**Kick-off: four-axis fibre laser welding bench**

The purchasing body for several gas and water utilities is tendering for benches for their instrument workshops. The workshops seal stainless sensor cans, now welded by hand with too many leaks. With trade customers we plan 200 benches a year, priced mid-market.

The product is a 1,500 W, 1,080 nm fibre laser welding bench with a removable rotary fixture, a program screen, a camera screen and its own cooler.

**Work**
- The reference can is 28 mm across and 24 mm high, with its ring seam 2 mm below the top. The lid must be held down with at least 350 N while the can turns. The rotating seat takes 500 N in all.
- Seam speed goes up to 100 mm/s.
- Beam angle runs from straight down to 60° off vertical, and changes only between batches.
- The focus covers 250 mm in each direction with the fixture on, and 500 × 250 × 250 mm without it.
- Rapid moves reach 400 mm/s level and 200 mm/s vertical. The spot repeats within 0.1 mm.
- The head has 6 kg to spare for added tools. The table carries 1,000 N.

**Site**
- The bench stands in the customer's laser booth, whose door has a two-channel switch. Spatter and fume are normal.
- The bay is 2.4 m wide and 1.6 m deep for everything, with doors shut. The goods lift takes 400 kg, with the cooler moved separately.
- The table lines up with benches 800 mm high and takes existing fixtures on M6 threads at 50 mm pitch.
- Supply is 230 V single phase, 40 A, with 8.1 kW for the bench; the cooler has its own socket. Air at 0.6 MPa and argon arrive in 8 mm tube.
- EN 60204-1 and EN ISO 11553 apply. The tender asks for wearing parts in standard catalogue sizes.

**Us**

We are a small machine builder with sheet-metal and machining shops. There is no money for moulds or casting patterns, only for a few simple dies. Two fitters build each bench.

# The design

## What the can and the booth ask for

The can turns under a still beam, so the seam needs one rotary axis and a head that can be placed in three directions. At 100 mm/s a 28 mm can turns at 68 rpm. The lid force comes from above, so the beam must come in from the side, below the clamp.

The load cases are:
- 15 kg on the vertical slide: arm, head and 6 kg spare
- about 43 kg moving along the table (estimated)
- 400 N of clamp force
- 1,000 N on the table

## What moves: head or work

| Option | At the brief's limits | Result |
|---|---|---|
| Table moves under a fixed head | Drives must start and stop 100 kg of work, and the fixture's cables and tubes travel too | Rejected |
| Portal over the table | Must clear a fixture that rises 705 mm; its legs stand beside the loading area | Rejected |
| Three stacked slides behind the work | 43 kg moves; front and sides stay open | Chosen |
| Belt drive | Its extra speed isn't needed, and a broken belt drops the vertical slide | Rejected |
| Ball screws | Lead 10 at 3,000 rpm gives 500 mm/s; lead 5 gives 250 mm/s | Chosen |
| Motor on the tilt | A drive and cables for a setting made once a batch | Rejected |
| Tilt locked by two screws | Set by hand | Chosen |

## One slide, built three times

X is 750 mm long and Y and Z are 450 mm. All share one extruded channel, 150 mm wide, with two 15 mm rails, four blocks and a 16 mm screw. At 200 benches that is 330 m of profile a year, enough for a die. The rail seats, shoulders and bearing bed are milled in one set-up, because an extruded face is not true enough for rails. A second die makes the cover that keeps spatter off.

Each slide has a 400 W, 1.27 N m servo:
- **X and Y:** 0.88 × 1.27 × 2π / 0.010 = 700 N. The 43 kg carry 5.4 J at full speed, and screw and motor bring that to about 8 J (estimated), so 700 N stops it within 12 mm. The limit sensors trip 16 mm before the buffers.
- **Z:** lead 5 gives 1,400 N against a weight of 147 N. The 1.3 N m brake holds about 1,600 N at the screw.

With the fixture on, two stop blocks on the X rails keep arm and head away from it, as long as the beam points straight down or toward the fixture. Nothing guards a tilt the other way yet: before release the arm end's slot needs a removable stop at vertical. The blocks leave 302 mm of the 600 mm travel. For bare-table work the blocks come out and one limit sensor is moved.

## Holding the head 600 mm out

With Y fully forward, the beam is 618 mm in front of the X slide. Counting all 15 kg there gives 91 N m of torsion in the frame. By its twist alone, a 120 × 60 × 4 tube under the X slide lets the head sink 0.08 mm. A 60 × 60 × 3 tube would allow about 0.27 mm.

The arm is a cross of a 20 mm web and a 16 mm gusset. With 9 kg at its end, the web alone (105 mm mean height) bends about 0.01 mm.

The tilt plate turns on a 20 mm spigot. Two M8 screws on a 52 mm radius, at 8 kN each, hold 2 × 8,000 × 0.15 × 0.052 = 125 N m. The head with its spare load, counted 200 mm off the axis, needs 18 N m.

## Turning and clamping the can

A fourth 400 W servo drives through a 10:1 right-angle reducer, giving 11 N m and 300 rpm. The seam needs only 68 rpm, so speed is traded for torque, and the 114 mm long motor, too long to stand in the 78 mm under the pedestal's deck, can lie flat. The spindle runs in two 7206 bearings.

A 32 mm cylinder at 0.5 MPa presses with 402 N. The clamp force closes inside the fixture and never reaches the table. It does bend the upright: 400 N × 142 mm = 57 N m. A 20 mm plate alone would lean back about 0.9 mm. A rib behind it cuts that to about 0.12 mm, even if its screws carry no shear.

At 60° the beam's centre line passes about 5 mm below the corner of the turning clamp tooling, and its edge about 3 mm.

## Pieces

| Pieces | Material | Process | What it asks of the shape |
|---|---|---|---|
| Frame | S235 tube and plate | Saw, laser, weld, powder coat | Square cuts; rivet nuts in thin walls |
| Skins, doors, panels | DC01 sheet | Laser, fold, powder coat | Relieved corners |
| Table | 6061, 12 mm | Mill, anodise | Blind grid threads, so spatter stays out; the fixture's four go through and need plugs when it is off |
| Slide bodies, covers | 6063 | Extrude, saw, machine | Constant section |
| Carriages, plates, arm, fixture | 6061 | Mill, anodise | Mostly flat plates, screwed together |
| Housings, caps, turntable | 6061 | Turn, anodise | Round, with bored seats |
| Spindle | C45 | Turn, harden, grind | Bore open for the broach |
| Pad shaft, press fork | 303 | Turn, mill | No coating to wear |

Bought parts are the laser source, head, cooler, servos, reducer, rails, screws, bearings, cylinder, screens and controls. Rail sections, blocks and bearings are catalogue sizes. The ball screws are a standard type with ends machined to our drawing.

## Fibre, cables and stopping

Three cable chains carry motor leads, gas and water to the slides and the head. The fibre goes its own way, over a saddle on a rear mast, with slack hanging behind the cabinet. It keeps at least 200 mm radius there and 100 mm in the arch over the stage.

One safety relay serves the stop buttons: it drops the drives' contactor and the second relay, and vents the clamp. The second also serves the booth door: it opens the drives' torque-off, the laser interlock and the clamp valve, and sets the Z brake. The drives keep their position, so opening the booth costs no homing run.

## Building and servicing

1. Weld and coat the frame; fit feet, electrics and drawer.
2. Shim the table flat and screw it down.
3. Build and run in each slide on the bench, then stack X, Y, column, Z, arm and head.
4. Add the fixture, poles, screens, cables, panels and doors.

The two front doors, locked side panels and screwed rear panel give access to the cabinet. The heaviest part that the two fitters lift into the frame is the 40 kg laser source.

## Check against the brief

| Target | Verdict |
|---|---|
| Lid force 350 N | Met: 402 N at 0.5 MPa and 25 N of weight leave 77 N for friction |
| Seat 500 N | To be tested |
| Seam speed 100 mm/s | Met: the axis allows 440 mm/s; weld quality to be tested |
| Beam 0 to 60° | Met on open work: 90° each way. Open on the clamped can, which takes only about 57 to 61° |
| Coverage | Met: 270 × 268 × 288 mm, and 568 × 268 × 288 mm, between the limit sensors |
| Rapids | Met: 500 and 250 mm/s |
| Repeat 0.1 mm | To be tested |
| 6 kg spare | Drive and brake met; stiffness to be tested |
| Table 1,000 N | To be tested: the plate sags about 0.5 mm between beams, and the front beam, only 25 mm high, adds to that at the front edge; that sum is due before release |
| 800 mm height, M6 grid | Met: 788 + 12 = 800 mm, threads 50 mm apart |
| Bay 2.4 × 1.6 m | Width met: 2.11 m with cooler and screens. Depth about 1.3 m; the fibre's slack is to be tested at full travel |
| 400 kg | Met by estimate: 320 kg |
| 230 V, 40 A | Met: 8.1 kW is 35 A; the cooler has its own cord |
| 1,500 W, 1,080 nm | Met by the bought laser source |
| 8 mm air and argon tube, booth switch | Met: two 8 mm unions in the rear panel, and a two-channel relay |
| Spatter, fume | Slides are covered. Fume to be tested: only the fans have filters, so they must blow inward, or the cabinet's vents need filters too |
| Standards | To be assessed before release: wiring and stops to EN 60204-1, laser guarding to EN ISO 11553 |
| Catalogue wearing parts | Met for blocks and bearings; rail lengths of 740 and 440 mm to be checked against the maker's list; missed for the ball screws, which need machined ends. Before release these must change from our drawing to the screw maker's catalogue form, and bearing seats and couplings may have to follow |
| Mid-market price | Not costed |

Weak spots still open, as the buyer hasn't yet said whether they will do:
- With the beam vertical, the lowest focus is 89 mm above the table, and at 60° it is 278 mm, so thin flat work needs a riser, not drawn yet.
- The reference can leaves only about 4° of usable tilt; a steeper beam needs narrower clamp tooling.
- The tilt has no encoder, so each new angle needs a camera check.

## The fibre bends too tightly over the stage

The moving arch bends the fibre to 100 mm radius, and a fibre that leaks 1,500 W can burn through and start a fire. Before release the arch and the saddle under it must open, for every slide position and working tilt, to at least the 200 mm kept behind the cabinet, or to the supplier's figure for a fibre moving under power if that is larger. The model doesn't yet have this change or the one to the ball screws: it still has the 100 mm arch with its saddle, and screw ends machined to our drawing.

design.py (build123d, millimetres) builds the pieces and their assembly, and ends with product, the parts list, where each made piece names the folder of its shop programs. Its other words: bodies: what moves as one, the first standing still; joins: how the copies of a body hold; joints: a tree, each at 0 in the pose drawn; after: joints that move first; holds_by: the pair that keeps a setting, or hand, or load; stops: copies that meet at the end of a range; loops: pins that close a linkage; couples: gears, screws, belts and cables; cables: drawn only; order: each copy with the way it comes from, and how far; show: about six seconds of the product at work; beside: lies by the product; carries: the load of its use; yearly: how many are made in a year; spec: the ratings, loads, sizes and flows of such a product; drives: what moves each axis; tools: tool points with their payload; unit: two parts of one bought reducer or screw. Part 1 of 5:

FILE: design.py
"""Four-axis fibre laser welding bench with a rotary fixture, two monitors and a water chiller."""

import math
from collections import defaultdict
from itertools import cycle

from build123d import *


UP, DOWN, LEFT, RIGHT, FRONT, BACK = (0, 0, 1), (0, 0, -1), (-1, 0, 0), (1, 0, 0), (0, -1, 0), (0, 1, 0)
SIDES = (-1, 1)
CUT = Mode.SUBTRACT

# ISO metric screws
PITCH = {3: 0.5, 4: 0.7, 5: 0.8, 6: 1, 8: 1.25, 12: 1.75, 16: 2}
CLEAR = {3: 3.4, 4: 4.5, 5: 5.5, 6: 6.6, 8: 9}
CAP_HEAD = {3: (5.5, 2.5), 4: (7, 3), 5: (8.5, 4), 6: (10, 5), 8: (13, 6)}  # head, key
BUTTON_HEAD = {3: (5.7, 2), 4: (7.6, 2.5), 5: (9.5, 3)}
COUNTERBORE = {4: (8, 4.5), 5: (9.5, 5.5), 6: (11, 6.5), 8: (15, 8.5)}  # across, deep
COUNTERSINK = 2.24  # times the thread, ISO 10642
CLINCH = {3: (4.2, 6.3, 1.5), 4: (5.4, 7.9, 2), 5: (6.4, 8.7, 2), 6: (8.7, 11, 4)}  # clinch nuts: hole, body, height
RIVET_NUT = {5: (7, 11), 6: (9, 12), 8: (11, 15)}  # hole, length as set
RIVET_HEAD, RIVET_PLAIN = 0.5, 5
STUD = (5, 12)  # earth studs

# Cabinet
HALF_W, DEPTH, UNDERSIDE, FRAME_TOP = 550, 1000, 120, 788
BAND_LOW, BAND_R, BAND_SEAM = 665, 40, 60
SKIN, PANEL_T, PLATE_T = 2, 1.5, 3
TUBE, RAIL_H, TUBE_WALL, TUBE_R = 60, 40, 3, 5
BEAM_WALL, REAR_POST, FRONT_BEAM = 4, 80, (50, 25)
POST_W = 40  # the front posts and side beams leave 57 behind the control plate
INNER_W = HALF_W - SKIN - TUBE
POST_IN = INNER_W - TUBE
RAIL_TOP, BEAM_LOW = UNDERSIDE + RAIL_H, FRAME_TOP - TUBE
FLOOR_TOP = RAIL_TOP + PLATE_T
CROSS_BEAM_Y, STAGE_BEAM_W = (600, 745), 120  # the stage beam and the cross beam behind it
BEAM_FRONTS = [y - w / 2 for y, w in zip(CROSS_BEAM_Y, (STAGE_BEAM_W, TUBE))]
TOE, TOE_LOW, TOE_HIGH = 85, 230, 317
LEG_LINE = [(0, UNDERSIDE), (0, TOE_LOW), (TOE, TOE_HIGH), (TOE, BAND_LOW)]
FOOT_X, FOOT_Y, FOOT_PLATE_T, CASTOR_STEP, STEM_ROOM = 508, (45, 957), 8, 130, 18
CASTOR_HOLES = [(x, y) for x in (-27, 27) for y in (-34, 34)]
TABLE_T, TABLE_DEPTH, GRID, DECK_T = 12, 745, 50, 8
TABLE_TOP, DECK_TOP = FRAME_TOP + TABLE_T, FRAME_TOP + DECK_T
TABLE_BOLT_X, TABLE_BOLT_Y = POST_IN + POST_W / 2, (110, 400, 690)
STAGE_BOLT_X, STAGE_BOLT_ROWS = (-260, -60, 140, 340), 90  # the table's screws under the X module
STAGE_BOLTS = [(x, CROSS_BEAM_Y[0] + s * STAGE_BOLT_ROWS / 2) for x in STAGE_BOLT_X for s in SIDES]
GROMMET_D = 60
TABLE_GROMMET, DECK_GROMMET = (-392, 455), (395, 850)

# Doors, panels, drawer and controls
DOOR_Y, DOOR_DEEP, DOOR_X, DOOR_GAP = 125, 24, (2, 420), 3
DOOR_Z = (RAIL_TOP + DOOR_GAP, BAND_LOW - DOOR_GAP)
DOOR_BACK = DOOR_Y + DOOR_DEEP
PIVOT_X, PIVOT_Y = 410, 138
WINDOW, WINDOW_AT, INSERT_LAP = (168, 332), (164, 410), 15
DOOR_VENTS, DOOR_VENT_Z = [(46, 41), (304, 8), (364, 4)], 206  # first slot and count of each group
VENT, DOOR_VENT_PITCH, PANEL_VENT_PITCH = (3, 32), 6, 8
LATCH_AT, LATCH_SCREW, LATCH_SPINDLE = (35, 415), 39, 18
HANDLE_PIN, HANDLE_T, HANDLE_L, HANDLE_OUT = -6.5, 6, 50, 40
DOOR_LIP = 18  # folded back along the meeting edge, for the magnet and the latch's tongue to bear on
BOLT_AT, BOLT_D, BOLT_HOLE, BOLT_REACH, BOLT_THROW, BOLT_SCREWS = (-13, 137), 8, 9, 8, 14, (30, 70)  # the left door's shoot bolts
CATCH_HOLES = [(x, DOOR_BACK + 12) for x in (-14, 14)]
PANEL, PANEL_AT, PANEL_LAP = (756, 496), (548, 417), 8
PANEL_VENT_Z, PANEL_VENTS, LOCK_AT = (-202, -162), 74, (247, 203)
HOOK_L, HOOK_W, HOOK_GAP = 737, 22, 3
REAR_PANEL_Z, REAR_SCREW_Z, REAR_SCREW_X = (140, 760), (200, 450, 700), INNER_W + TUBE / 2
FAN_AT, FAN_PITCH = [(-250, 560), (340, 560)], 105
REAR_GROMMETS, GLAND_AT = [(-330, 260), (-130, 260), (400, 240)], (440, 384)  # fibre, water, clamp tubes; mains
ISOLATOR_AT, BOOTH_GLAND_AT, UNION_AT = (450, 500), (385, 318), [(395, 185), (430, 185)]  # the unions take air and argon
DRAWER_FRONT, DRAWER_Z, DRAWER, DRAWER_TRAVEL = (726, 65), 725, (680, 400, 48), 280
SLIDE_T, SLIDE_SPACE, SLIDE_SHEET = 12.7, 13.2, 1.2  # a 45 mm slide asks for 12.7 to 13.5 of side space
CHANNEL_HOLES, RUNNER_HOLES, DRIVER_HOLE = (37, 325), (69, 357), 10
BUSH_AT, BUSH_D = (200, 20), 22
PULL, PULL_CUT, PULL_DROP = (118, 39), (108, 31), 3
RECESS, RECESS_AT, RECESS_DEEP = (233, 80), (190, 725), 25
BUTTON_Y, BUTTON_HOLE, CONTROL_SCREW = (-72, -24, 24, 72), 22.3, 104
BUTTON_NOTCH, CONTACT_BLOCK = (3.2, 24.1), (30, 40, 47)  # IEC 60947-5-1 keyway; a contact block, and how far it reaches behind the face
LOCK_D, LOCK_FLATS = 19, 16  # double-D barrel of an M19 cam lock
KEY_SWITCH, LEGEND_UP, PENDANT_HOOK_AT = (26, 18), 25, (617, 693)
SOCKETS, SOCKET_Z = [(403, 16, 20), (487, 24, 32)], 722  # place, barrel, screw pitch
BOX_AT, BOX_DEEP, BOX_SPLIT, BOX_H = [(350, 63), (462, 80)], (74, 110), 33, 68

# Inside the cabinet
LASER_AT, LASER, LASER_FEET = (-210, 620), (440, 560, 177), [(x, y) for x in (-230, 230) for y in (-230, 230)]
PC_AT, PC, PC_FEET = (95, 510), (90, 320, 300), [(x, y) for x in (-53, 53) for y in (-130, 130)]
BACKPLATE_X, BACKPLATE_Y, BACKPLATE_TOP, BACKPLATE_T = 210, (230, 900), 690, 2.5
BACKPLATE_FEET = [(BACKPLATE_X - 35, y) for y in (270, 530, 860)]
BACKPLATE_RIM, STAY, STAY_Z = 45, (80, 35), (657, 770)
STAY_BOLT = (-21, 672)
STAY_BOLTS = [(y + STAY_BOLT[0], STAY_BOLT[1]) for y in BEAM_FRONTS]
DUCT, DUCT_WALL, DUCT_Y, DUCT_Z = (30, 60), 1.5, (240, 890), {"mains": 295, "signals": 475}
HOOP_WIRE, HOOP, HOOP_R, HOOP_X = 6, (44, 48), 10, (-250, -30, 300)
UNITS = {  # across, high, deep; places on the backplate
    "Servo drive": ((45, 160, 130), [(275 + 62 * k, 586) for k in range(4)]),
    "Motion controller": ((150, 110, 35), [(630, 580)]),
    "Mains filter": ((110, 60, 50), [(835, 225)]),
    "Air regulator": ((40, 70, 45), [(275, 225)]),
    "Dump valve": ((40, 70, 45), [(335, 225)]),
    "Clamp valve": ((22, 70, 35), [(395, 225)]),
    "Gas valve": ((26, 60, 40), [(440, 225), (490, 225)]),
}
UNIT_TAB = 7
FLOOR_STUDS = {  # one for each earth wire
    "mains": (465, 880), "terminals": (300, 210), "table": (495, 660), "rear": (150, 925),
    "left door": (-350, 230), "right door": (350, 230), "left panel": (-495, 470), "right panel": (495, 470),
}
DOOR_STUD_X, REAR_STUD, TABLE_EARTH = 385, (150, 220), (400, 690)
DIN_Z, DIN_Y, DIN_HOLES = 385, (250, 880), (262, 565, 868)
DIN_DEVICES = {  # across, high, deep; places along the rail
    "Terminal row": ((80, 50, 40), [295]),
    "12 V supply": ((32, 90, 100), [360]),
    "24 V supply": ((63, 125, 113), [420]),
    "Safety relay": ((45, 100, 115), [490, 545]),
    "Contactor": ((45, 77, 86), [640]),
    "Breaker": ((18, 82, 70), [710 + 19 * k for k in range(4)]),
    "Main switch": ((54, 82, 70), [820]),
}
BOARD, BOARD_AT, BOARD_T, STANDOFF = (140, 90), (795, 545), 1.6, 8
TERMINAL_X, TERMINAL_Y = {1: (-48, -19, 2, 23, 41, 55), -1: (-49, -35, -21, -7, 7, 21, 35, 49)}, 29  # upper and lower row
BOARD_HOLES = [(x * (BOARD[0] / 2 - 5), y * (BOARD[1] / 2 - 5)) for x in SIDES for y in SIDES]

# Linear modules: x runs from the idle end to the motor, z up from the base
LONG, SHORT = 750, 450
MODULE_HALF, MODULE_FLOOR, MODULE_WALL, WALL_TOP = 75, 8, 7.5, 46
END_T, COVER_T, COVER_LOW, COVER_FLAT, COVER_HALF, COVER_SLOPE, COVER_SCREW = 12, 2.5, 69.5, 42, 60, 0.5, 37
SCREW_Z, SEAT_TOP, SEAT_W, RAIL_Y = 34, 19, 22, 45
SHOULDER_H, DATUM_EDGE, BED = 3, 4, 7.5  # milled datums for the rails, the guide blocks and the bearing block
RAIL_W, RAIL_TALL, RAIL_PITCH, RAIL_FIRST, RAIL_INSET = 15, 15, 60, 45, 5  # HGR15 rail
RAIL_COUNTERBORE = 7.5  # HGR15 rail
GUIDE, GUIDE_H, GUIDE_X, GUIDE_HOLE = (61, 34), 28, 38, 13  # HGH15 block
DECK_LOW = SEAT_TOP + GUIDE_H
CARRIAGE, DECK_HIGH, LAND_IN, LAND_TOP = (140, 160), 59, 63, 78
HUMP, TUNNEL = (38, 67), (26, 56)  # half width and height
LAND_HOLE = (62, 70)
LAND_HOLES = [(x * LAND_HOLE[0], y * LAND_HOLE[1]) for x in SIDES for y in SIDES]
DOWEL, DOWEL_OUT, DOWEL_PRESS, DOWEL_SLIP = (5, 14), 7, 4.98, 5.1  # ISO 2338 m6, pressed into one piece and a slip fit in the other
LAND_DOWELS = [(0, s * LAND_HOLE[1]) for s in SIDES]
GUIDE_HOLES = [(a * GUIDE_X + i * GUIDE_HOLE, b * RAIL_Y + j * GUIDE_HOLE) for a in SIDES for b in SIDES for i in SIDES for j in SIDES]
CROSSING = 188  # where the Y body lies on the X carriage
MOUNT_X = {LONG: (118, 375, 632), SHORT: (CROSSING - LAND_HOLE[1], CROSSING + LAND_HOLE[1])}
END_BOLTS = [(s * 50, SEAT_TOP / 2) for s in SIDES]
WALL_BOLTS = [(s * (MODULE_HALF - MODULE_WALL / 2), 36) for s in SIDES]
END_DOWELS = [(s * 39, SEAT_TOP / 2) for s in SIDES]
NUT_FACE, NUT_BLOCK, NUT_D, NUT_PCD = -52, (46, 50, 44), 28, 38  # SFU16 nut
NUT_BLOCK_HOLES = [(x, y) for x in (21, 38) for y in (-19, 19)]
SUPPORT_BACK, SUPPORT_T, SUPPORT_EAR, SUPPORT_BOLT, SUPPORT_DOWEL, RETAINER_T = 69, 20, 17, 28, 8, 5
RETAINER_HOLES = [(x, y) for x in (-14, 14) for y in (-14, 14)]
FIXED_BEARING, IDLE_BEARING = (12, 28, 16), (10, 26, 8)  # 7001 pair and 6000
NIP = 0.6  # the gap under a cover that clamps two outer rings, which may be 0.5 under their width
CAP_D, CAP_H = 60, 20
SENSOR_Z, SENSOR_SCREW, FLAG_Z, FLAG_SCREW = 14, 9.5, 68, 6
# The limit sensors trip 16 before the buffers on X and Y, and 6 on Z; from full speed the rated force stops them in 12 and 3.5.
FLAG_W, LIMIT_AT, HOME_STEP = {"Sensor flag": 20, "Wide flag": 40}, 71, 60
SHELF_HOLES, SHELF_HOLE_Z = (90, 230, 370), 32
BUFFER, BUFFER_T, BUFFER_Y, BUFFER_Z = (16, 10), 5, 49, (DECK_LOW + DECK_HIGH) / 2  # a pair takes the 8 J of X at full speed
END_ROOM = CARRIAGE[0] / 2 + BUFFER_T
SERVO, SERVO_PILOT, SERVO_PCD, SERVO_SHAFT, SERVO_FLANGE, SERVO_L, BRAKE_L = 60, 50, 70, (14, 30), 8, 78, 14  # 60 mm servo flange
SERVO_TORQUE, SERVO_RPM = 1.27, 3000
LEAD = {"x": 10, "y": 10, "z": 5}

STAGE_X, X_AXIS_Y, X_IDLE, Y_IDLE, CARRIAGE_Y, Z_IDLE, ARM_Z = 121, 600, 408, 412, 650, 1186, 1324
Y_BASE = TABLE_TOP + LAND_TOP
# Stop blocks on X's rails keep the stage off the fixture at every Y and Z and at tilts from 0 to 90. For work on the bare table they
# come out with the fixture, and the left limit sensor moves to its holes at the motor end.
FIXTURE_STOP = -90
X_LAST = X_IDLE - STAGE_X - FIXTURE_STOP
COLUMN_BASE, BASE_T = Y_BASE + LAND_TOP, 12
COLUMN_FOOT = COLUMN_BASE + BASE_T
COLUMN_Y, COLUMN_T, COLUMN_DEEP, COLUMN_TIP, COLUMN_KNEE, COLUMN_TOP = 600, 16, 95, 45, 1165, 1575
COLUMN_BOLTS, WEB_Y, WEB_Z, WEB_BOLT_Z = (20, 78), COLUMN_T / 2, (1150, 1530), (1175, 1368, 1505)
ROOT, ARM_T, ARM_L, WEB_T, GUSSET_T = (160, 150), 12, 314, 20, 16
WEB_HALF, GUSSET_HALF, GUSSET_L, LAP = (65, 40), 76, 235, 120
WEB_BOLTS, GUSSET_BOLTS, TIP_BOLTS = (-50, -25, 25, 50), (-58, -28, 28, 58), (-27, 27)
ROOT_Y = COLUMN_Y - LAND_TOP - ARM_T
TILT_Y = ROOT_Y - ARM_L - ARM_T
TILT, TILT_MOST = 33, 90
ARM_END_R, ARM_END_LOW, SPIGOT = 66, 42, 20
LOCK_R, LOCK_ANGLE, LOCK_SLOT = 52, 12, 8.6
TILT_PLATE, HEAD_HOLES = (92, 120), [(x, z) for x in (-19, 19) for z in (-45, 25)]
HEAD, HEAD_Z, CAMERA_X, FOCUS = 54, (-100, 92), -62, 378
NECK_HOLES = [(y, 26) for y in (-200, -180)]

# Cable chains, each in the plane of its loop
CHAIN_PITCH, CHAIN_W, CHAIN_H, CHAIN_CHEEK, CHAIN_BEND = 52, 55, 36, 2.7, 72
CHAIN_TONGUE, CHAIN_SCREW, CHAIN_PIN = 40, 10, (13, 5.5)
CHAIN_X, X_CHAIN_Y, SHELF_T, SHELF_W, ANCHOR_T = 2.5, 780, 4, 130, 3
SHELF_TOP = Y_BASE + 6
LUG_T, LUG_HOLE, LUG_PITCH = 4, 14, 10
X_ENDS, Y_ENDS, Z_ENDS = ((-47, 817), (-54, 902)), ((642, 905), (635, 1090)), ((662, 1364), (484, 1404))  # the fixed and the driven pin
CHAINS = {  # ends, links, the heading at the fixed end, and how far the chain has turned clockwise at even steps through its loop
    "x": (X_ENDS, 11, 180, (0, 180)),
    "y": (Y_ENDS, 9, 180, (0, 18, 49, 88, 126, 157, 167, 176, 180)),
    "z": (Z_ENDS, 11, 90, (0, -180)),
}

# Rotary fixture: x and y from the spindle's axis, z from the floor
FIXTURE_AT = (-225, 130)
FIXTURE_BASE, FIXTURE_BASE_Y, FIXTURE_BASE_T = 140, (-115, 265), 10
FIXTURE_BOLTS = [(x, y) for x in (-125, 125) for y in (-80, 220)]
PEDESTAL_HALF, PEDESTAL_T, PEDESTAL_Y, PEDESTAL_STEP = 90, 15, (-90, 245), 100
PEDESTAL_LOW, DECK_Z, PEDESTAL_HIGH = TABLE_TOP + FIXTURE_BASE_T, (888, 900), (978, 992)
PEDESTAL_X = PEDESTAL_HALF - PEDESTAL_T / 2
SIDE_BOLT_Y, DECK_BOLT_Y, TOP_BOLT_Y = (-65, 80, 220), (-70, 80), (120, 228)
UPRIGHT, UPRIGHT_Y, UPRIGHT_TOP, UPRIGHT_BOLTS = (130, 20), 132, 1505, (-45, 0, 45)
RIB_BOLT_Z = [1056 + 166 * k for k in range(3)]
RIB_T, RIB_DEEP, RIB_TOP, RIB_FEET = 20, (88, 55), 1440, (25, 75)  # behind the upright, against the clamp's 57 N m
CLIP_Z, CLIP_OUT, CLIP_PITCH, CLIP_SCREW = 1458, 9, 7, 16
BRACKET_Z, BRACKET_T, BRACKET_BOLTS = (1380, 1505), 12, [(x, z) for x in (-50, 50) for z in (1401, 1487)]
CYLINDER, CYLINDER_Z, CYLINDER_BORE, ROD_Y = (44, 96), (1400, 1475), 32, 32
STROKE, RESERVE = 36, 4  # the lift off the work, and what the piston has left below it
GAUGE_Z, REED_Y = 1452, (-9, 9)
CYLINDER_BOLTS = [(x, z) for x in (-13, 13) for z in (1415, 1460)]
TOOL_PLATE, PAD_PCD = (1352, 1362), 78
REDUCER_PILOT, REDUCER_PCD, REDUCER_DROP, REDUCER_REACH, REDUCER_RATIO = 40, 52, 38, 74, 10
HOUSING_PILOT, HOUSING_PCD, CAP_PCD, TURNTABLE_PCD = 70, 130, 90, 54
HOUSING_D, HOUSING_FLANGE, HOUSING_TOP, CAP_TOP = 115, 920, 1000, 1010
INDEX_Z, INDEX_GAP, INDEX_MARK = 960, 1, 8  # the sensor reads a hole in the spindle
SPINDLE_BEARING, BEARING_Z = (30, 62, 16), (922, 981)  # 7206
BEARING_TOP = BEARING_Z[1] + SPINDLE_BEARING[2]
SPINDLE_Z, SPINDLE_FLANGE, KEY = (903, 1024), 1012, (5, 9.3, 21)  # DIN 6885 key: width, reach, length
RISER_TOP, NEST, NEST_TOP, WORK, WORK_Z = 1050, 56, 1080, (28, 24), 1064
NEST_BOLTS = [(-19, -19), (19, 19)]
NEST_PILOT, NEST_DOWEL, NEST_BORE, NEST_LEAD = (12, 36), (-19, 19), WORK[0] + 0.05, (2, 30)  # the lead-in's depth and angle
PAD_HOUSING_Z, THRUST_Z, RADIAL_Z = (1280, 1340), 1286, 1316
PAD_BLOCK_X, PAD_BLOCK_Y, PAD_BLOCK_Z = (-14, 12), (-45, 41), (1180, 1274)
PRESS_T, JAW_X, JAW_Y, JAW_Z = 18, -38, (-28, 22), (1112, 1157)
PAD_BOLTS, JAW_BOLTS = [(-22, 1230), (22, 1230)], [(-17, 1124), (-17, 1145)]
POINTER = (4, 30)
WEIGHT_AT, POINTER_AT, THUMB_Z, THUMB_L, PUNCH_D = (-18, 1207), (-35, 1255), 1135, 50, 12

# Poles, monitors and chiller
POLE_D, POLE_WALL, POLE_AT, POLE_TOP, MAST_AT, MAST_TOP = 25, 3, (515, 935), 1300, (-470, 940), 1660
FLANGE_T, FLANGE_PCD, FLANGE_SET = 9, 54, (18, 38)
SADDLE_FLAT, SADDLE_WING, SADDLE_ANGLE, SADDLE_W, SADDLE_H = 40, 75, 35, 32, 40
MONITOR_TURN, MONITOR_X, MONITOR_Z, SMALL_AT = -9, 200, 1217, (190, 1532)
MONITOR, SMALL_MONITOR = (480, 44, 325), (215, 30, 178)
MONITOR_ARM, MONITOR_BOLTS, MONITOR_PLATE_T, CLAMP_X = (44, 20), (170, 230), 8, -24
CHILLER_AT, CHILLER, CHILLER_Z = (-912, 100), (500, 600), (62, 880)
CHILLER_FRONT, FASCIA_Z, CHILLER_SHEET, CHILLER_POST = 208, (692, 856), 1.5, 40


# Features that many pieces share

def facing(point, way):
    """A place at the point whose z axis lies along the way."""
    return Location(Plane(point, z_dir=way))


def box(x, y, z, mode=Mode.ADD):
    with Locations((min(x), min(y), min(z))):
        Box(max(x) - min(x), max(y) - min(y), max(z) - min(z), align=Align.MIN, mode=mode)


def rods(d, points, way, length, mode=Mode.ADD):
    with Locations(*[facing(p, way) for p in points]):
        Cylinder(d / 2, length, align=(Align.CENTER, Align.CENTER, Align.MIN), mode=mode)


def holes(d, points, way, depth):
    rods(d, points, way, depth, CUT)


def counterbores(thread, points, way, through, deep=None):
    holes(CLEAR[thread], points, way, through)
    holes(COUNTERBORE[thread][0], points, way, deep or COUNTERBORE[thread][1])


def countersinks(thread, points, way, through):
    holes(CLEAR[thread], points, way, through)
    head = COUNTERSINK * thread / 2
    with Locations(*[facing(p, way) for p in points]):
        Cone(head, thread / 2, head - thread / 2, align=(Align.CENTER, Align.CENTER, Align.MIN), mode=CUT)


def clinch_holes(thread, points, way, through):
    holes(CLINCH[thread][0], points, way, through)


def rivet_holes(thread, points, way, through):
    """Holes for rivet nuts, countersunk for their small heads."""
    radius = RIVET_NUT[thread][0] / 2
    holes(2 * radius, points, way, through)
    with Locations(*[facing(p, way) for p in points]):
        Cone(radius + RIVET_HEAD, radius, RIVET_HEAD, align=(Align.CENTER, Align.CENTER, Align.MIN), mode=CUT)


def dowel_seats(points, way):
    holes(DOWEL_PRESS, points, way, DOWEL[1] - DOWEL_OUT + 1)


def dowel_sockets(points, way):
    holes(DOWEL_SLIP, points, way, DOWEL_OUT + 1)


def outline(corners):
    """A sketch through corners (x, y), or (x, y, radius) where they are rounded."""
    with BuildSketch(mode=Mode.PRIVATE) as sketch:
        Polygon(*[c[:2] for c in corners], align=None)
        for x, y, radius in [c for c in corners if len(c) == 3]:
            fillet(sketch.vertices().sort_by_distance((x, y, 0))[0], radius)
    return sketch.sketch


def rectangle(w, h, radius=0, at=(0, 0)):
    return [(at[0] + x * w / 2, at[1] + y * h / 2, radius)[:3 if radius else 2] for x, y in ((-1, -1), (1, -1), (1, 1), (-1, 1))]


def mirrored(half):
    """An outline from its right half, given from the bottom up."""
    return half + [(-c[0], *c[1:]) for c in reversed(half)]


def prism(corners, plane, thickness, mode=Mode.ADD):
    extrude(plane * outline(corners), thickness, dir=plane.z_dir, mode=mode)


def slots(centres, length, width, angle, plane, depth):
    with BuildSketch(mode=Mode.PRIVATE) as sketch:
        with Locations(*centres):
            SlotOverall(length, width, rotation=angle)
    extrude(plane * sketch.sketch, depth, dir=plane.z_dir, mode=CUT)


def turned(profile, mode=Mode.ADD):
    """Revolves (diameter, z) corners about z."""
    revolve(Plane.XZ * outline([(d / 2, z) for d, z in profile]), Axis.Z, mode=mode)


def keyed_holes(points, plane, depth):
    """IEC 60947-5-1 holes for 22 mm buttons, with the keyway at the top."""
    width, over = BUTTON_NOTCH
    reach = over - BUTTON_HOLE / 2
    for x, y in points:
        holes(BUTTON_HOLE, [plane.from_local_coords((x, y))], plane.z_dir, depth)
        prism(rectangle(width, reach, at=(x, y + reach / 2)), plane, depth, CUT)


def hexagon(across_flats, z, mode=Mode.ADD):
    prism(circle_of(6, across_flats / math.cos(math.pi / 6)), Plane.XY.offset(z[0]), z[1] - z[0], mode)


def bent(line, t, radius):
    """The section of a sheet that lies to the left of the line, with that inside radius at its bends."""
    ways = [(Vector(*b) - Vector(*a)).normalized() for a, b in zip(line, line[1:])]
    near, far = [], []
    for point, a, b in zip(line, ways[:1] + ways, ways + ways[-1:]):
        shift = Vector(0, 0, 1).cross(a + b) * (t / (1 + a.dot(b)))
        turn = a.cross(b).Z
        near.append((*point, radius + t * (turn > 0))[:3 if abs(turn) > 1e-6 else 2])
        far.append((point[0] + shift.X, point[1] + shift.Y, radius + t * (turn < 0))[:3 if abs(turn) > 1e-6 else 2])
    return near + far[::-1]


def tray(w, h, deep, t, flanges=(RIGHT, BACK, LEFT, FRONT), lipped=None):
    """A folded tray on z = 0 with flanges that rise along z, relieved at the corners; the lipped one folds back inward."""
    edge = 2 * t
    x, y = [[s * (size / 2 - edge * (way in flanges)) for s, way in zip(SIDES, ways)] for size, ways in ((w, (LEFT, RIGHT)), (h, (FRONT, BACK)))]
    box(x, y, (0, t))
    for way in flanges:
        reach, span = (w / 2, y) if way[0] else (h / 2, x)
        middle, length = sum(span) / 2, span[1] - span[0] - (t if len(flanges) == 4 or not way[0] else 0)
        plane = Plane((0, middle, 0) if way[0] else (middle, 0, 0), x_dir=way, z_dir=Vector(way).cross(Vector(UP)))
        lip = [(reach - DOOR_LIP, deep)] * (way == lipped)
        prism(bent([(reach - edge - t, 0), (reach, 0), (reach, deep), *lip], t, t), plane.offset(-length / 2), length)


def circle_of(count, d, first=0):
    return [(d / 2 * math.cos(a), d / 2 * math.sin(a)) for a in (math.radians(first + 360 * k / count) for k in range(count))]


def on_x(x, points):
    return [(x, y, z) for y, z in points]


def on_y(y, points):
    return [(x, y, z) for x, z in points]


def on_z(z, points):
    return [(x, y, z) for x, y in points]


def moved(points, by):
    return [tuple(a + b for a, b in zip(p, by)) for p in points]


def across(y):
    """The x-z plane at y; it extrudes toward the front."""
    return Plane.XZ.offset(-y)


def both(half):
    return (-half, half)


# Welded frame

def tube(w, h, wall, length):
    """A length of box section along z."""
    prism(rectangle(w, h, TUBE_R), Plane.XY, length)
    prism(rectangle(w - 2 * wall, h - 2 * wall, TUBE_R - wall), Plane.XY, length, CUT)


def make_side_rail():
    with BuildPart() as rail:
        tube(TUBE, RAIL_H, TUBE_WALL, DEPTH - SKIN)
        holes(STEM_ROOM, [(FOOT_X - REAR_SCREW_X, -RAIL_H / 2, DEPTH - y) for y in FOOT_Y], BACK, TUBE_WALL)
    return rail.part


def make_cross_rail():
    with BuildPart() as rail:
        tube(TUBE, RAIL_H, TUBE_WALL, 2 * INNER_W)
    return rail.part


def make_front_rail():
    with BuildPart() as rail:
        tube(TUBE, RAIL_H, TUBE_WALL, 2 * INNER_W)
        rivet_holes(6, [(PIVOT_Y - DOOR_Y - TUBE / 2, RAIL_H / 2, INNER_W + s * PIVOT_X) for s in SIDES], FRONT, TUBE_WALL)
        holes(12, [(y - DOOR_Y - TUBE / 2, RAIL_H / 2, INNER_W + x) for x, y in CATCH_HOLES], FRONT, TUBE_WALL)  # room for the catch's nuts
        holes(BOLT_HOLE, [(BOLT_AT[1] - DOOR_Y - TUBE / 2, RAIL_H / 2, INNER_W + BOLT_AT[0])], FRONT, TUBE_WALL)
    return rail.part


def make_front_post():
    with BuildPart() as post:
        tube(POST_W, TUBE, TUBE_WALL, BEAM_LOW - RAIL_TOP)
    return post.part


def make_rear_post():
    with BuildPart() as post:
        tube(TUBE, REAR_POST, TUBE_WALL, FRAME_TOP - RAIL_TOP)
        rivet_holes(5, [(0, REAR_POST / 2, z - RAIL_TOP) for z in REAR_SCREW_Z], FRONT, TUBE_WALL)
    return post.part


def make_side_beam():
    with BuildPart() as beam:
        tube(POST_W, TUBE, BEAM_WALL, DEPTH - TUBE - SKIN)
        rivet_holes(8, [(0, TUBE / 2, DEPTH - TUBE - y) for y in TABLE_BOLT_Y], FRONT, BEAM_WALL)
    return beam.part


def make_rear_beam():
    with BuildPart() as beam:
        tube(TUBE, TUBE, TUBE_WALL, 2 * INNER_W)
    return beam.part


def make_stage_beam():
    """It lies under the X module, and takes the overhang of arm and head in torsion."""
    with BuildPart() as beam:
        tube(STAGE_BEAM_W, TUBE, BEAM_WALL, 2 * POST_IN)
        rivet_holes(8, [(y - CROSS_BEAM_Y[0], TUBE / 2, POST_IN + x) for x, y in STAGE_BOLTS], FRONT, BEAM_WALL)
    return beam.part


def make_cross_beam():
    with BuildPart() as beam:
        tube(TUBE, TUBE, TUBE_WALL, 2 * POST_IN)
    return beam.part


def make_front_beam():
    with BuildPart() as beam:
        tube(*FRONT_BEAM, TUBE_WALL, 2 * POST_IN)
    return beam.part


def make_foot_plate():
    with BuildPart() as plate:
        prism(rectangle(76, 206, 5, (0, 73)), Plane.XY, FOOT_PLATE_T)
        holes(STEM_ROOM, [(0, 0, 0)], UP, FOOT_PLATE_T)
        holes(6, on_z(0, moved(CASTOR_HOLES, (0, CASTOR_STEP))), UP, FOOT_PLATE_T)
    return plate.part


def make_backplate_stay():
    with BuildPart() as stay:
        prism(bent([(STAY[0], 0), (0, 0), (0, -STAY[1])], PLATE_T, PLATE_T), Plane.XY.offset(STAY_Z[0]), STAY_Z[1] - STAY_Z[0])
        holes(8, on_x(0, [STAY_BOLT]), RIGHT, PLATE_T)
    return stay.part


def make_cable_hoop():
    half, deep = HOOP[0] / 2, HOOP[1]
    with BuildPart() as hoop:
        with BuildLine(Plane.XZ):
            FilletPolyline((-half, 0), (-half, -deep), (half, -deep), (half, 0), radius=HOOP_R)
        with BuildSketch(), Locations((-half, 0)):
            Circle(HOOP_WIRE / 2)
        sweep()
    return hoop.part


FLOOR_NUTS = {6: moved(LASER_FEET, LASER_AT), 5: moved(PC_FEET, PC_AT) + BACKPLATE_FEET, 4: CATCH_HOLES}


def make_cabinet_floor():
    side, front, rear = INNER_W + 25, DOOR_Y + TUBE + 6, DEPTH - REAR_POST - 6
    with BuildPart() as floor:
        prism(mirrored([(POST_IN - 6, DOOR_BACK + 2), (POST_IN - 6, front), (side, front), (side, rear), (INNER_W - 6, rear), (INNER_W - 6, DEPTH - 20)]), Plane.XY, PLATE_T)
        for thread, points in FLOOR_NUTS.items():
            clinch_holes(thread, on_z(0, points), UP, PLATE_T)
        holes(STUD[0], on_z(0, FLOOR_STUDS.values()), UP, PLATE_T)
    return floor.part


# Skins of the cabinet

def side_wall():
    prism([*LEG_LINE, (BAND_SEAM, BAND_LOW), (BAND_SEAM, FRAME_TOP), (DEPTH, FRAME_TOP), (DEPTH, UNDERSIDE)], Plane.YZ, SKIN)
    prism(rectangle(PANEL[0] - 2 * PANEL_LAP, PANEL[1] - 2 * PANEL_LAP, 1, PANEL_AT), Plane.YZ, SKIN, CUT)


def make_left_wall():
    with BuildPart() as wall:
        side_wall()
    return wall.part


def make_right_wall():
    with BuildPart() as wall:
        side_wall()
        prism(rectangle(*RECESS, 2, RECESS_AT), Plane.YZ, SKIN, CUT)
        for y, barrel, pitch in SOCKETS:
            holes(barrel + 0.5, [(0, y, SOCKET_Z)], RIGHT, SKIN)
            clinch_holes(3, on_x(0, rectangle(pitch, pitch, at=(y, SOCKET_Z))), RIGHT, SKIN)
    return wall.part


def make_leg_face():
    with BuildPart() as face:
        prism(bent(LEG_LINE[::-1], SKIN, SKIN), Plane.YZ, HALF_W - SKIN - POST_IN)
    return face.part


def make_leg_cheek():
    with BuildPart() as cheek:
        prism([*LEG_LINE, (DOOR_Y, BAND_LOW), (DOOR_Y, UNDERSIDE)], Plane.YZ, SKIN)
    return cheek.part


def make_front_band():
    with BuildPart() as band:
        prism(bent([(-HALF_W, BAND_SEAM), (-HALF_W, 0), (HALF_W, 0), (HALF_W, BAND_SEAM)], SKIN, BAND_R - SKIN), Plane.XY, FRAME_TOP - BAND_LOW)
        prism(rectangle(DRAWER[0] + 30, DRAWER[2] + 8, 2, (0, DRAWER_Z - BAND_LOW)), across(SKIN), SKIN, CUT)
    return band.part


def make_soffit():
    side = HALF_W - SKIN
    with BuildPart() as soffit:
        prism(mirrored([(side, SKIN, BAND_R - SKIN), (side, DOOR_Y), (POST_IN - 4, DOOR_Y), (POST_IN - 4, DOOR_BACK + 6)]), Plane.XY, PLATE_T)
        rivet_holes(6, [(s * PIVOT_X, PIVOT_Y, 0) for s in SIDES], UP, PLATE_T)
        holes(BOLT_HOLE, [(*BOLT_AT, 0)], UP, PLATE_T)
    return soffit.part


def make_drawer_bearer():
    with BuildPart() as bearer:
        box((0, PLATE_T), (SKIN, BEAM_FRONTS[0]), (BAND_LOW + PLATE_T, FRAME_TOP - FRONT_BEAM[1]))
        holes(4, [(0, y, DRAWER_Z) for y in CHANNEL_HOLES], RIGHT, PLATE_T)
    return bearer.part


def make_control_recess():
    with BuildPart() as recess:
        tray(RECESS[0] + 2 * SKIN, RECESS[1] + 2 * SKIN, RECESS_DEEP + SKIN, SKIN)
        prism(rectangle(184, CONTACT_BLOCK[1] + 8, 4), Plane.XY, SKIN, CUT)
        clinch_holes(4, [(s * CONTROL_SCREW, 0, 0) for s in SIDES], UP, SKIN)
    return recess.part


def make_control_plate():
    with BuildPart() as plate:
        prism(rectangle(RECESS[0] - 8, RECESS[1] - 8, 3), Plane.XY, SKIN)
        keyed_holes([(y, 0) for y in BUTTON_Y], Plane.XY, SKIN)
        holes(CLEAR[4], [(s * CONTROL_SCREW, 0, 0) for s in SIDES], UP, SKIN)
    return plate.part


FLANGE_HOLES = circle_of(3, FLANGE_PCD, 60)
X_CHAIN_BOLTS = [(X_ENDS[0][0] + CHAIN_TONGUE, X_CHAIN_Y + s * CHAIN_SCREW) for s in SIDES]


def make_rear_deck():
    with BuildPart() as deck:
        box(both(HALF_W), (TABLE_DEPTH + 2, DEPTH), (0, DECK_T))
        holes(GROMMET_D, [(*DECK_GROMMET, 0)], UP, DECK_T)
        holes(6, on_z(0, moved(FLANGE_HOLES, POLE_AT) + moved(FLANGE_HOLES, MAST_AT)), UP, DECK_T)
        holes(4, on_z(0, X_CHAIN_BOLTS), UP, DECK_T)
    return deck.part


TABLE_BOLTS = [(s * TABLE_BOLT_X, y) for s in SIDES for y in TABLE_BOLT_Y] + STAGE_BOLTS
TABLE_DOWELS = [(X_IDLE - x, X_AXIS_Y, TABLE_T) for x in MOUNT_X[LONG][::2]]


def make_table_plate():
    fixture = moved(FIXTURE_BOLTS, FIXTURE_AT)
    grid = [(GRID * i, GRID * j) for i in range(-7, 9) for j in range(1, 10) if (GRID * i, GRID * j) not in fixture]
    module = [(X_IDLE - x, X_AXIS_Y + s * LAND_HOLE[0]) for x in MOUNT_X[LONG] for s in SIDES]
    with BuildPart() as table:
        prism(mirrored([(HALF_W, 0, BAND_R), (HALF_W, TABLE_DEPTH, 3)]), Plane.XY, TABLE_T)
        holes(6, on_z(TABLE_T, grid), DOWN, TABLE_T - 1)  # blind, to keep spatter out of the cabinet
        holes(6, on_z(0, module + fixture), UP, TABLE_T)
        dowel_seats(TABLE_DOWELS, DOWN)
        holes(5, [(*TABLE_EARTH, 0)], UP, TABLE_T)
        holes(GROMMET_D, [(*TABLE_GROMMET, 0)], UP, TABLE_T)
        countersinks(8, on_z(TABLE_T, TABLE_BOLTS), DOWN, TABLE_T)
    return table.part


# Doors, panels and drawer; a door's face is z = 0, and its y runs up

DOOR_W, DOOR_H = DOOR_X[1] - DOOR_X[0], DOOR_Z[1] - DOOR_Z[0]
DOOR_MID = (sum(DOOR_X) / 2, sum(DOOR_Z) / 2)


def on_door(side, x, z):
    """A point of the cabinet's front, x from its middle, as it lies on that side's door."""
    return (side * (DOOR_MID[0] - x), z - DOOR_MID[1])


def door_stud(side):
    return (on_door(side, DOOR_STUD_X, 0)[0], -DOOR_H / 2, PIVOT_Y - DOOR_Y)


def door(side):
    tray(DOOR_W, DOOR_H, DOOR_DEEP, PANEL_T, lipped=(side, 0, 0))
    prism(rectangle(*WINDOW, 18, on_door(side, *WINDOW_AT)), Plane.XY, PANEL_T, CUT)
    vents = [on_door(side, first + DOOR_VENT_PITCH * k, DOOR_VENT_Z) for first, count in DOOR_VENTS for k in range(count)]
    slots(vents, VENT[1], VENT[0], 90, Plane.XY, PANEL_T)
    holes(8.3, [(on_door(side, PIVOT_X, 0)[0], -DOOR_H / 2, PIVOT_Y - DOOR_Y)], BACK, DOOR_H)
    holes(STUD[0], [door_stud(side)], BACK, PANEL_T)


def make_left_door():
    with BuildPart() as leaf:
        door(-1)
        holes(CLEAR[4], [(-DOOR_W / 2, s * (DOOR_H / 2 - z), BOLT_AT[1] - DOOR_Y) for s in SIDES for z in BOLT_SCREWS], RIGHT, PANEL_T)
        holes(BOLT_HOLE, [(on_door(-1, -BOLT_AT[0], 0)[0], -DOOR_H / 2, BOLT_AT[1] - DOOR_Y)], BACK, DOOR_H)
    return leaf.part


def make_right_door():
    x, y = on_door(1, *LATCH_AT)
    with BuildPart() as leaf:
        door(1)
        prism(rectangle(22.5, 60.5, 2, (x, y)), Plane.XY, PANEL_T, CUT)
        holes(CLEAR[4], [(x, y + s * LATCH_SCREW, 0) for s in SIDES], UP, PANEL_T)
    return leaf.part


def make_door_insert():
    with BuildPart() as insert:
        prism(rectangle(WINDOW[0] + 2 * INSERT_LAP, WINDOW[1] + 2 * INSERT_LAP, 20), Plane.XY, PLATE_T)
    return insert.part


LOCKS = [(s * LOCK_AT[0], LOCK_AT[1]) for s in SIDES]


def make_side_panel():
    vents = [((k - (PANEL_VENTS - 1) / 2) * PANEL_VENT_PITCH, z) for k in range(PANEL_VENTS) for z in PANEL_VENT_Z]
    with BuildPart() as panel:
        prism(rectangle(*PANEL, 3), Plane.XY, PANEL_T)
        slots(vents, VENT[1], VENT[0], 90, Plane.XY, PANEL_T)
        with BuildSketch():
            with Locations(*LOCKS):
                Circle((LOCK_D + 0.3) / 2)
            with Locations(*LOCKS), GridLocations(LOCK_FLATS + 0.3 + LOCK_D, 0, 2, 1):
                Rectangle(LOCK_D, LOCK_D, mode=CUT)
        extrude(amount=PANEL_T, mode=CUT)
    return panel.part


def make_panel_ledge():
    """It stands on the lower edge of the wall's opening."""
    with BuildPart() as ledge:
        box(both(HOOK_L / 2), (0, HOOK_W), (-HOOK_GAP, 0))
    return ledge.part


HOOK_STUD = (0, HOOK_W / 2, -HOOK_GAP)


def make_panel_hook():
    """It drops behind the wall, and carries the panel's earth stud."""
    with BuildPart() as hook:
        prism(rectangle(HOOK_L, HOOK_W + 10, 3, (0, (HOOK_W - 10) / 2)), Plane.XY.offset(-HOOK_GAP - PANEL_T), PANEL_T)
        holes(STUD[0], [HOOK_STUD], DOWN, PANEL_T)
    return hook.part


REAR_SCREWS = [(s * REAR_SCREW_X, z) for s in SIDES for z in REAR_SCREW_Z]


def make_rear_panel():
    with BuildPart() as panel:
        prism(rectangle(2 * REAR_SCREW_X + 30, REAR_PANEL_Z[1] - REAR_PANEL_Z[0], 3, (0, sum(REAR_PANEL_Z) / 2)), across(PANEL_T), PANEL_T)
        holes(CLEAR[5], on_y(0, REAR_SCREWS), BACK, PANEL_T)
        holes(GROMMET_D, on_y(0, REAR_GROMMETS), BACK, PANEL_T)
        holes(25.3, on_y(0, [GLAND_AT]), BACK, PANEL_T)
        keyed_holes([ISOLATOR_AT], across(PANEL_T), PANEL_T)
        holes(16.3, on_y(0, UNION_AT + [BOOTH_GLAND_AT]), BACK, PANEL_T)
        holes(STUD[0], on_y(0, [REAR_STUD]), BACK, PANEL_T)
        for x, z in FAN_AT:
            holes(CLEAR[4], on_y(0, rectangle(FAN_PITCH, FAN_PITCH, at=(x, z))), BACK, PANEL_T)
            slots([(x, z + 9 * k) for k in range(-5, 6)], 88, 5, 0, across(PANEL_T), PANEL_T)
    return panel.part


def make_drawer_tray():
    with BuildPart() as drawer:
        tray(*DRAWER, PANEL_T, (LEFT, RIGHT, BACK))
        for d, places in ((CLINCH[4][0], RUNNER_HOLES), (DRIVER_HOLE, CHANNEL_HOLES)):
            holes(d, [(-DRAWER[0] / 2, y - DRAWER[1] / 2, DRAWER[2] / 2) for y in places], RIGHT, DRAWER[0])
        holes(BUSH_D, on_y(DRAWER[1] / 2, [BUSH_AT]), FRONT, PANEL_T)  # the keyboard's lead
    return drawer.part


def make_drawer_front():
    with BuildPart() as front:
        prism(rectangle(*DRAWER_FRONT, 6), Plane.XY, PLATE_T)
        prism(rectangle(*PULL_CUT, 2, (0, -PULL_DROP)), Plane.XY, PLATE_T, CUT)
    return front.part


def unit_screws(name):
    (_, high, _), places = UNITS[name]
    return [(y, z + s * (high / 2 + UNIT_TAB)) for y, z in places for s in SIDES]


BACKPLATE_NUTS = [p for name in UNITS for p in unit_screws(name)] + [(y, z) for y in DIN_HOLES for z in (DIN_Z, *DUCT_Z.values())]
BACKPLATE_MID = (sum(BACKPLATE_Y) / 2, (FLOOR_TOP + BACKPLATE_TOP) / 2)


def on_backplate(points, behind=0):
    return [(BACKPLATE_MID[0] - y, z - BACKPLATE_MID[1], behind) for y, z in points]


def make_backplate():
    """A tray that stands on its lower flange; its face is z = 0."""
    with BuildPart() as plate:
        tray(BACKPLATE_Y[1] - BACKPLATE_Y[0], BACKPLATE_TOP - FLOOR_TOP, BACKPLATE_RIM, BACKPLATE_T)
        for x, y in BACKPLATE_FEET:
            holes(CLEAR[5], on_backplate([(y, FLOOR_TOP)], BACKPLATE_X - x), BACK, BACKPLATE_T)
        for thread, points in ((6, STAY_BOLTS), (4, BACKPLATE_NUTS), (3, moved(BOARD_HOLES, BOARD_AT))):
            clinch_holes(thread, on_backplate(points), UP, BACKPLATE_T)
    return plate.part


def make_io_board():
    with BuildPart() as board:
        prism(rectangle(*BOARD), Plane.XY, BOARD_T)
        holes(3.2, on_z(0, BOARD_HOLES), UP, BOARD_T)
    return board.part


# Linear modules

def body_section(stock=0):
    """Each rail is pushed out against a shoulder; stock is what the extrusion has more on seats and shoulders."""
    inner, seat = MODULE_HALF - MODULE_WALL, (RAIL_Y - SEAT_W / 2, RAIL_Y + SEAT_W / 2)
    edge, top = RAIL_Y + RAIL_W / 2 - stock, SEAT_TOP + SHOULDER_H
    groove = [(MODULE_HALF, 22), (MODULE_HALF - 1.5, 22), (MODULE_HALF - 1.5, 26), (MODULE_HALF, 26)]
    return mirrored([(MODULE_HALF, 0), *groove, (MODULE_HALF, WALL_TOP), (inner, WALL_TOP), (inner, MODULE_FLOOR), (seat[1], MODULE_FLOOR),
                     (seat[1], top), (edge, top), (edge, SEAT_TOP + stock), (seat[0], SEAT_TOP + stock), (seat[0], MODULE_FLOOR)])


def rail_holes(length):
    return list(range(RAIL_FIRST, length - RAIL_FIRST + 1, RAIL_PITCH))


def sensor_places(length):
    """Limit, home and limit. Each axis homes away from the fixture: first Z upward, then X to the right, then Y backward."""
    if length == LONG:
        return (LIMIT_AT, LIMIT_AT + HOME_STEP, X_LAST + END_ROOM - LIMIT_AT)
    return (LIMIT_AT, length - LIMIT_AT - HOME_STEP, length - LIMIT_AT)


def mount_holes(length):
    return [(x, s * LAND_HOLE[0]) for x in MOUNT_X[length] for s in SIDES]


def support_bolts(length, half=SUPPORT_BOLT):
    return [(length - SUPPORT_BACK + SUPPORT_T / 2, s * half) for s in SIDES]


def sensor_holes(places):
    holes(3, [(x + s * SENSOR_SCREW, -MODULE_HALF, SENSOR_Z) for x in places for s in SIDES], BACK, MODULE_WALL)


def module_body(length):
    prism(body_section(), Plane.YZ, length)
    prism(rectangle(2 * (SUPPORT_BACK + 12), 2 * RAIL_Y - SEAT_W, 11, (length, 0)), Plane.XY.offset(BED), MODULE_FLOOR - BED, CUT)
    holes(4, [(x, s * RAIL_Y, SEAT_TOP) for x in rail_holes(length) for s in SIDES], DOWN, 11)
    holes(CLEAR[6], on_z(0, mount_holes(length)), UP, MODULE_FLOOR)
    dowel_sockets([(MOUNT_X[length][k], 0, 0) for k in (0, -1)] + on_z(0, support_bolts(length, SUPPORT_DOWEL)), UP)
    holes(5, on_z(0, support_bolts(length)), UP, MODULE_FLOOR)
    for x, way in ((0, RIGHT), (length, LEFT)):
        holes(6, on_x(x, END_BOLTS), way, 16)
        holes(4, on_x(x, WALL_BOLTS), way, 17)
        dowel_seats(on_x(x, END_DOWELS), way)
    sensor_holes(sensor_places(length))


def make_long_body():
    with BuildPart() as body:
        module_body(LONG)
        sensor_holes([LONG - LIMIT_AT])
    return body.part


def make_short_body():
    with BuildPart() as body:
        module_body(SHORT)
        holes(4, [(x, MODULE_HALF, SHELF_HOLE_Z) for x in SHELF_HOLES], FRONT, MODULE_WALL)
    return body.part


def roof(y):
    """The height of the cover's underside, and of the end plates' shoulders."""
    return COVER_LOW - (y - COVER_FLAT) * COVER_SLOPE


def cover_section():
    return bent([(-COVER_HALF, roof(COVER_HALF)), (-COVER_FLAT, COVER_LOW), (COVER_FLAT, COVER_LOW), (COVER_HALF, roof(COVER_HALF))], COVER_T, 0)


def cover_screws(length):
    return [(x, s * COVER_SCREW) for x in (-END_T / 2, length + END_T / 2) for s in SIDES]


def module_cover(length):
    prism([c[:2] for c in cover_section()], Plane.YZ.offset(-END_T), length + 2 * END_T)
    holes(CLEAR[4], on_z(COVER_LOW, cover_screws(length)), UP, COVER_T)


def make_long_cover():
    with BuildPart() as cover:
        module_cover(LONG)
    return cover.part


def make_short_cover():
    with BuildPart() as cover:
        module_cover(SHORT)
    return cover.part


BUFFER_SEATS = [(s * BUFFER_Y, BUFFER_Z, BUFFER[1] - BUFFER_T) for s in SIDES]

def end_plate():
    """Its inner face is z = 0."""
    prism(mirrored([(MODULE_HALF, 0), (MODULE_HALF, roof(MODULE_HALF)), (COVER_FLAT, COVER_LOW)]), Plane.XY, END_T)
    counterbores(6, on_z(END_T, END_BOLTS), DOWN, END_T)
    holes(CLEAR[4], on_z(0, WALL_BOLTS), UP, END_T)
    dowel_sockets(on_z(0, END_DOWELS), UP)
    holes(BUFFER[0] + 2, BUFFER_SEATS, DOWN, BUFFER[1] - BUFFER_T)
    holes(4, [(s * COVER_SCREW, COVER_LOW, END_T / 2) for s in SIDES], FRONT, 12)


def make_idle_plate():
    with BuildPart() as plate:
        end_plate()
        holes(IDLE_BEARING[1], [(0, SCREW_Z, 0)], UP, END_T)
    return plate.part


SERVO_HOLES = circle_of(4, SERVO_PCD, 45)


def make_motor_plate():
    with BuildPart() as plate:
        end_plate()
        holes(SERVO_PILOT, [(0, SCREW_Z, 0)], UP, END_T)
        holes(5, on_z(0, moved(SERVO_HOLES, (0, SCREW_Z))), UP, END_T)
    return plate.part


CAP_SPIGOT = IDLE_BEARING[1] + 0.06
BEARING_CAP = [(6, -3), (CAP_SPIGOT - 0.6, -3), (CAP_SPIGOT, -2.7), (CAP_SPIGOT, 0), (CAP_D, 0), (CAP_D, CAP_H - 3), (CAP_D - 6, CAP_H), (6, CAP_H)]


def make_bearing_cap():
    with BuildPart() as cap:
        turned(BEARING_CAP)
    return cap.part


def make_carriage():
    half = CARRIAGE[1] / 2
    section = mirrored([(TUNNEL[0], TUNNEL[1]), (TUNNEL[0], DECK_LOW), (half, DECK_LOW), (half, LAND_TOP), (LAND_IN, LAND_TOP),
                        (LAND_IN, DECK_HIGH), (HUMP[0], DECK_HIGH), HUMP])
    seat, datum = DECK_HIGH - COUNTERBORE[4][1], RAIL_Y + GUIDE[1] / 2
    with BuildPart() as carriage:
        prism(section, Plane.YZ.offset(-CARRIAGE[0] / 2), CARRIAGE[0])
        box(both(CARRIAGE[0] / 2), (datum, datum + DATUM_EDGE), (DECK_LOW - DATUM_EDGE, DECK_LOW))
        counterbores(4, on_z(HUMP[1], GUIDE_HOLES), DOWN, HUMP[1] - DECK_LOW, HUMP[1] - seat)
        counterbores(5, on_z(HUMP[1], moved(NUT_BLOCK_HOLES, (NUT_FACE, 0))), DOWN, HUMP[1] - TUNNEL[1])
        holes(6, on_z(LAND_TOP, LAND_HOLES), DOWN, 18)
        dowel_seats(on_z(LAND_TOP, LAND_DOWELS), DOWN)
        holes(3, [(s * FLAG_SCREW, -half, FLAG_Z) for s in SIDES], BACK, 10)
    return carriage.part


NUT_HOLES = circle_of(4, NUT_PCD, 45)


def make_nut_block():
    length, width, height = NUT_BLOCK
    with BuildPart() as block:
        prism(rectangle(width, height, 2), Plane.XY, length)
        holes(NUT_D, [(0, 0, 0)], UP, length)
        holes(5, on_z(0, NUT_HOLES), UP, 14)
        holes(5, [(y, height / 2, x) for x, y in NUT_BLOCK_HOLES], FRONT, 15)
    return block.part


BLOCK_DOWELS = [(s * SUPPORT_DOWEL, BED - SCREW_Z, SUPPORT_T / 2) for s in SIDES]  # they take the thrust


def make_bearing_block():
    low, ear = BED - SCREW_Z, SUPPORT_EAR - SCREW_Z
    with BuildPart() as block:
        prism(mirrored([(33.5, low), (33.5, ear), (19.5, ear, 4), (19.5, 20, 2)]), Plane.XY, SUPPORT_T)
        holes(22, [(0, 0, 0)], UP, SUPPORT_T)
        holes(FIXED_BEARING[1], [(0, 0, SUPPORT_T)], DOWN, FIXED_BEARING[2] - NIP)
        holes(4, on_z(SUPPORT_T, RETAINER_HOLES), DOWN, 12)
        holes(CLEAR[5], [(s * SUPPORT_BOLT, ear, SUPPORT_T / 2) for s in SIDES], FRONT, ear - low)
        dowel_seats(BLOCK_DOWELS, BACK)
    return block.part


def make_retainer():
    with BuildPart() as retainer:
        prism(rectangle(39, 39, 3), Plane.XY, RETAINER_T)
        holes(23.5, [(0, 0, 0)], UP, RETAINER_T)
        holes(CLEAR[4], on_z(0, RETAINER_HOLES), UP, RETAINER_T)
    return retainer.part


def flag(width):
    prism(rectangle(width, 46, 1.5, (0, -17)), Plane.XY, SKIN)
    holes(CLEAR[3], [(s * FLAG_SCREW, 0, 0) for s in SIDES], UP, SKIN)


def make_sensor_flag():
    with BuildPart() as plate:
        flag(FLAG_W["Sensor flag"])
    return plate.part


def make_wide_flag():
    with BuildPart() as plate:
        flag(FLAG_W["Wide flag"])
    return plate.part


STOP_FACE, STOP_W, STOP_Z = X_LAST + CARRIAGE[0] / 2 + BUFFER[1], 18, (SEAT_TOP + RAIL_TALL, 62)
STOP_BOLTS = [x for x in rail_holes(LONG) if x > STOP_FACE + 5][:2]
STOP_SEAT = STOP_Z[1] - 9
STOP_SPIGOT_D, STOP_SPIGOT_H = RAIL_COUNTERBORE - 0.2, 3


def make_stop_block():
    """It stands on a rail, under two of the rail's screws; its spigots sit in their counterbores and take the blow."""
    with BuildPart() as block:
        box((STOP_FACE, STOP_BOLTS[1] + 15), both(STOP_W / 2), STOP_Z)
        rods(STOP_SPIGOT_D, [(x, 0, STOP_Z[0]) for x in STOP_BOLTS], DOWN, STOP_SPIGOT_H)
        counterbores(4, [(x, 0, STOP_Z[1]) for x in STOP_BOLTS], DOWN, STOP_Z[1] - STOP_Z[0] + STOP_SPIGOT_H, STOP_Z[1] - STOP_SEAT)
    return block.part


# Column: y from the back of the Z module

COLUMN_HALF = LAND_HOLE[0] - COLUMN_T / 2
Y_LUG = (Y_ENDS[1][0] + CHAIN_TONGUE, Y_ENDS[1][1] - CHAIN_H / 2)
Z_LUG = (Z_ENDS[0][0] - CHAIN_H / 2 - ANCHOR_T, Z_ENDS[0][1] - CHAIN_TONGUE)
ARM_LUG = (Z_ENDS[1][0] + CHAIN_H / 2, Z_ENDS[1][1] - CHAIN_TONGUE)
COLUMN_FEET = [(s * LAND_HOLE[0], y) for s in SIDES for y in COLUMN_BOLTS]
BASE_BOLTS = [(x, y + CARRIAGE_Y - COLUMN_Y) for y, x in LAND_HOLES]


def make_column_base():
    with BuildPart() as base:
        prism(rectangle(230, 160, 3, (-35, CARRIAGE_Y - COLUMN_Y)), Plane.XY, BASE_T)
        counterbores(6, on_z(BASE_T, BASE_BOLTS), DOWN, BASE_T)
        counterbores(8, on_z(0, COLUMN_FEET), UP, BASE_T)
        dowel_sockets([(x, CARRIAGE_Y - COLUMN_Y, 0) for _, x in LAND_DOWELS], UP)
    return base.part


def make_column_side():
    lugs = [(Y_LUG[0] - COLUMN_Y + s * LUG_PITCH, Y_LUG[1] - LUG_HOLE) for s in SIDES] + [(Z_LUG[0] - COLUMN_Y - LUG_HOLE, Z_LUG[1] + s * LUG_PITCH) for s in SIDES]
    face = -COLUMN_T / 2
    with BuildPart() as side:
        prism([(0, COLUMN_FOOT), (COLUMN_DEEP, COLUMN_FOOT), (COLUMN_DEEP, COLUMN_KNEE), (COLUMN_TIP, COLUMN_TOP, 15), (0, COLUMN_TOP)], Plane.YZ.offset(face), COLUMN_T)
        holes(CLEAR[6], [(face, WEB_Y, z) for z in WEB_BOLT_Z], RIGHT, COLUMN_T)
        holes(4, on_x(face, lugs), RIGHT, COLUMN_T)
        holes(8, [(0, y, COLUMN_FOOT) for y in COLUMN_BOLTS], UP, 22)
        holes(6, [(0, 0, Z_IDLE + x) for x in MOUNT_X[SHORT]], BACK, 16)
    return side.part


WEB_DOWELS = [(0, -COLUMN_T / 2, Z_IDLE + x) for x in MOUNT_X[SHORT]]


def make_column_web():
    with BuildPart() as web:
        box(both(COLUMN_HALF), both(COLUMN_T / 2), WEB_Z)
        dowel_seats(WEB_DOWELS, BACK)
        for s in SIDES:
            holes(6, [(s * COLUMN_HALF, 0, z) for z in WEB_BOLT_Z], (-s, 0, 0), 19)
    return web.part


# Arm: y from the front of its root plate, z from its middle

ROOT_BOLTS = [(0, z) for z in WEB_BOLTS] + [(x, 0) for x in GUSSET_BOLTS]
ARM_BOLTS = [(x, z) for z, x in LAND_HOLES]
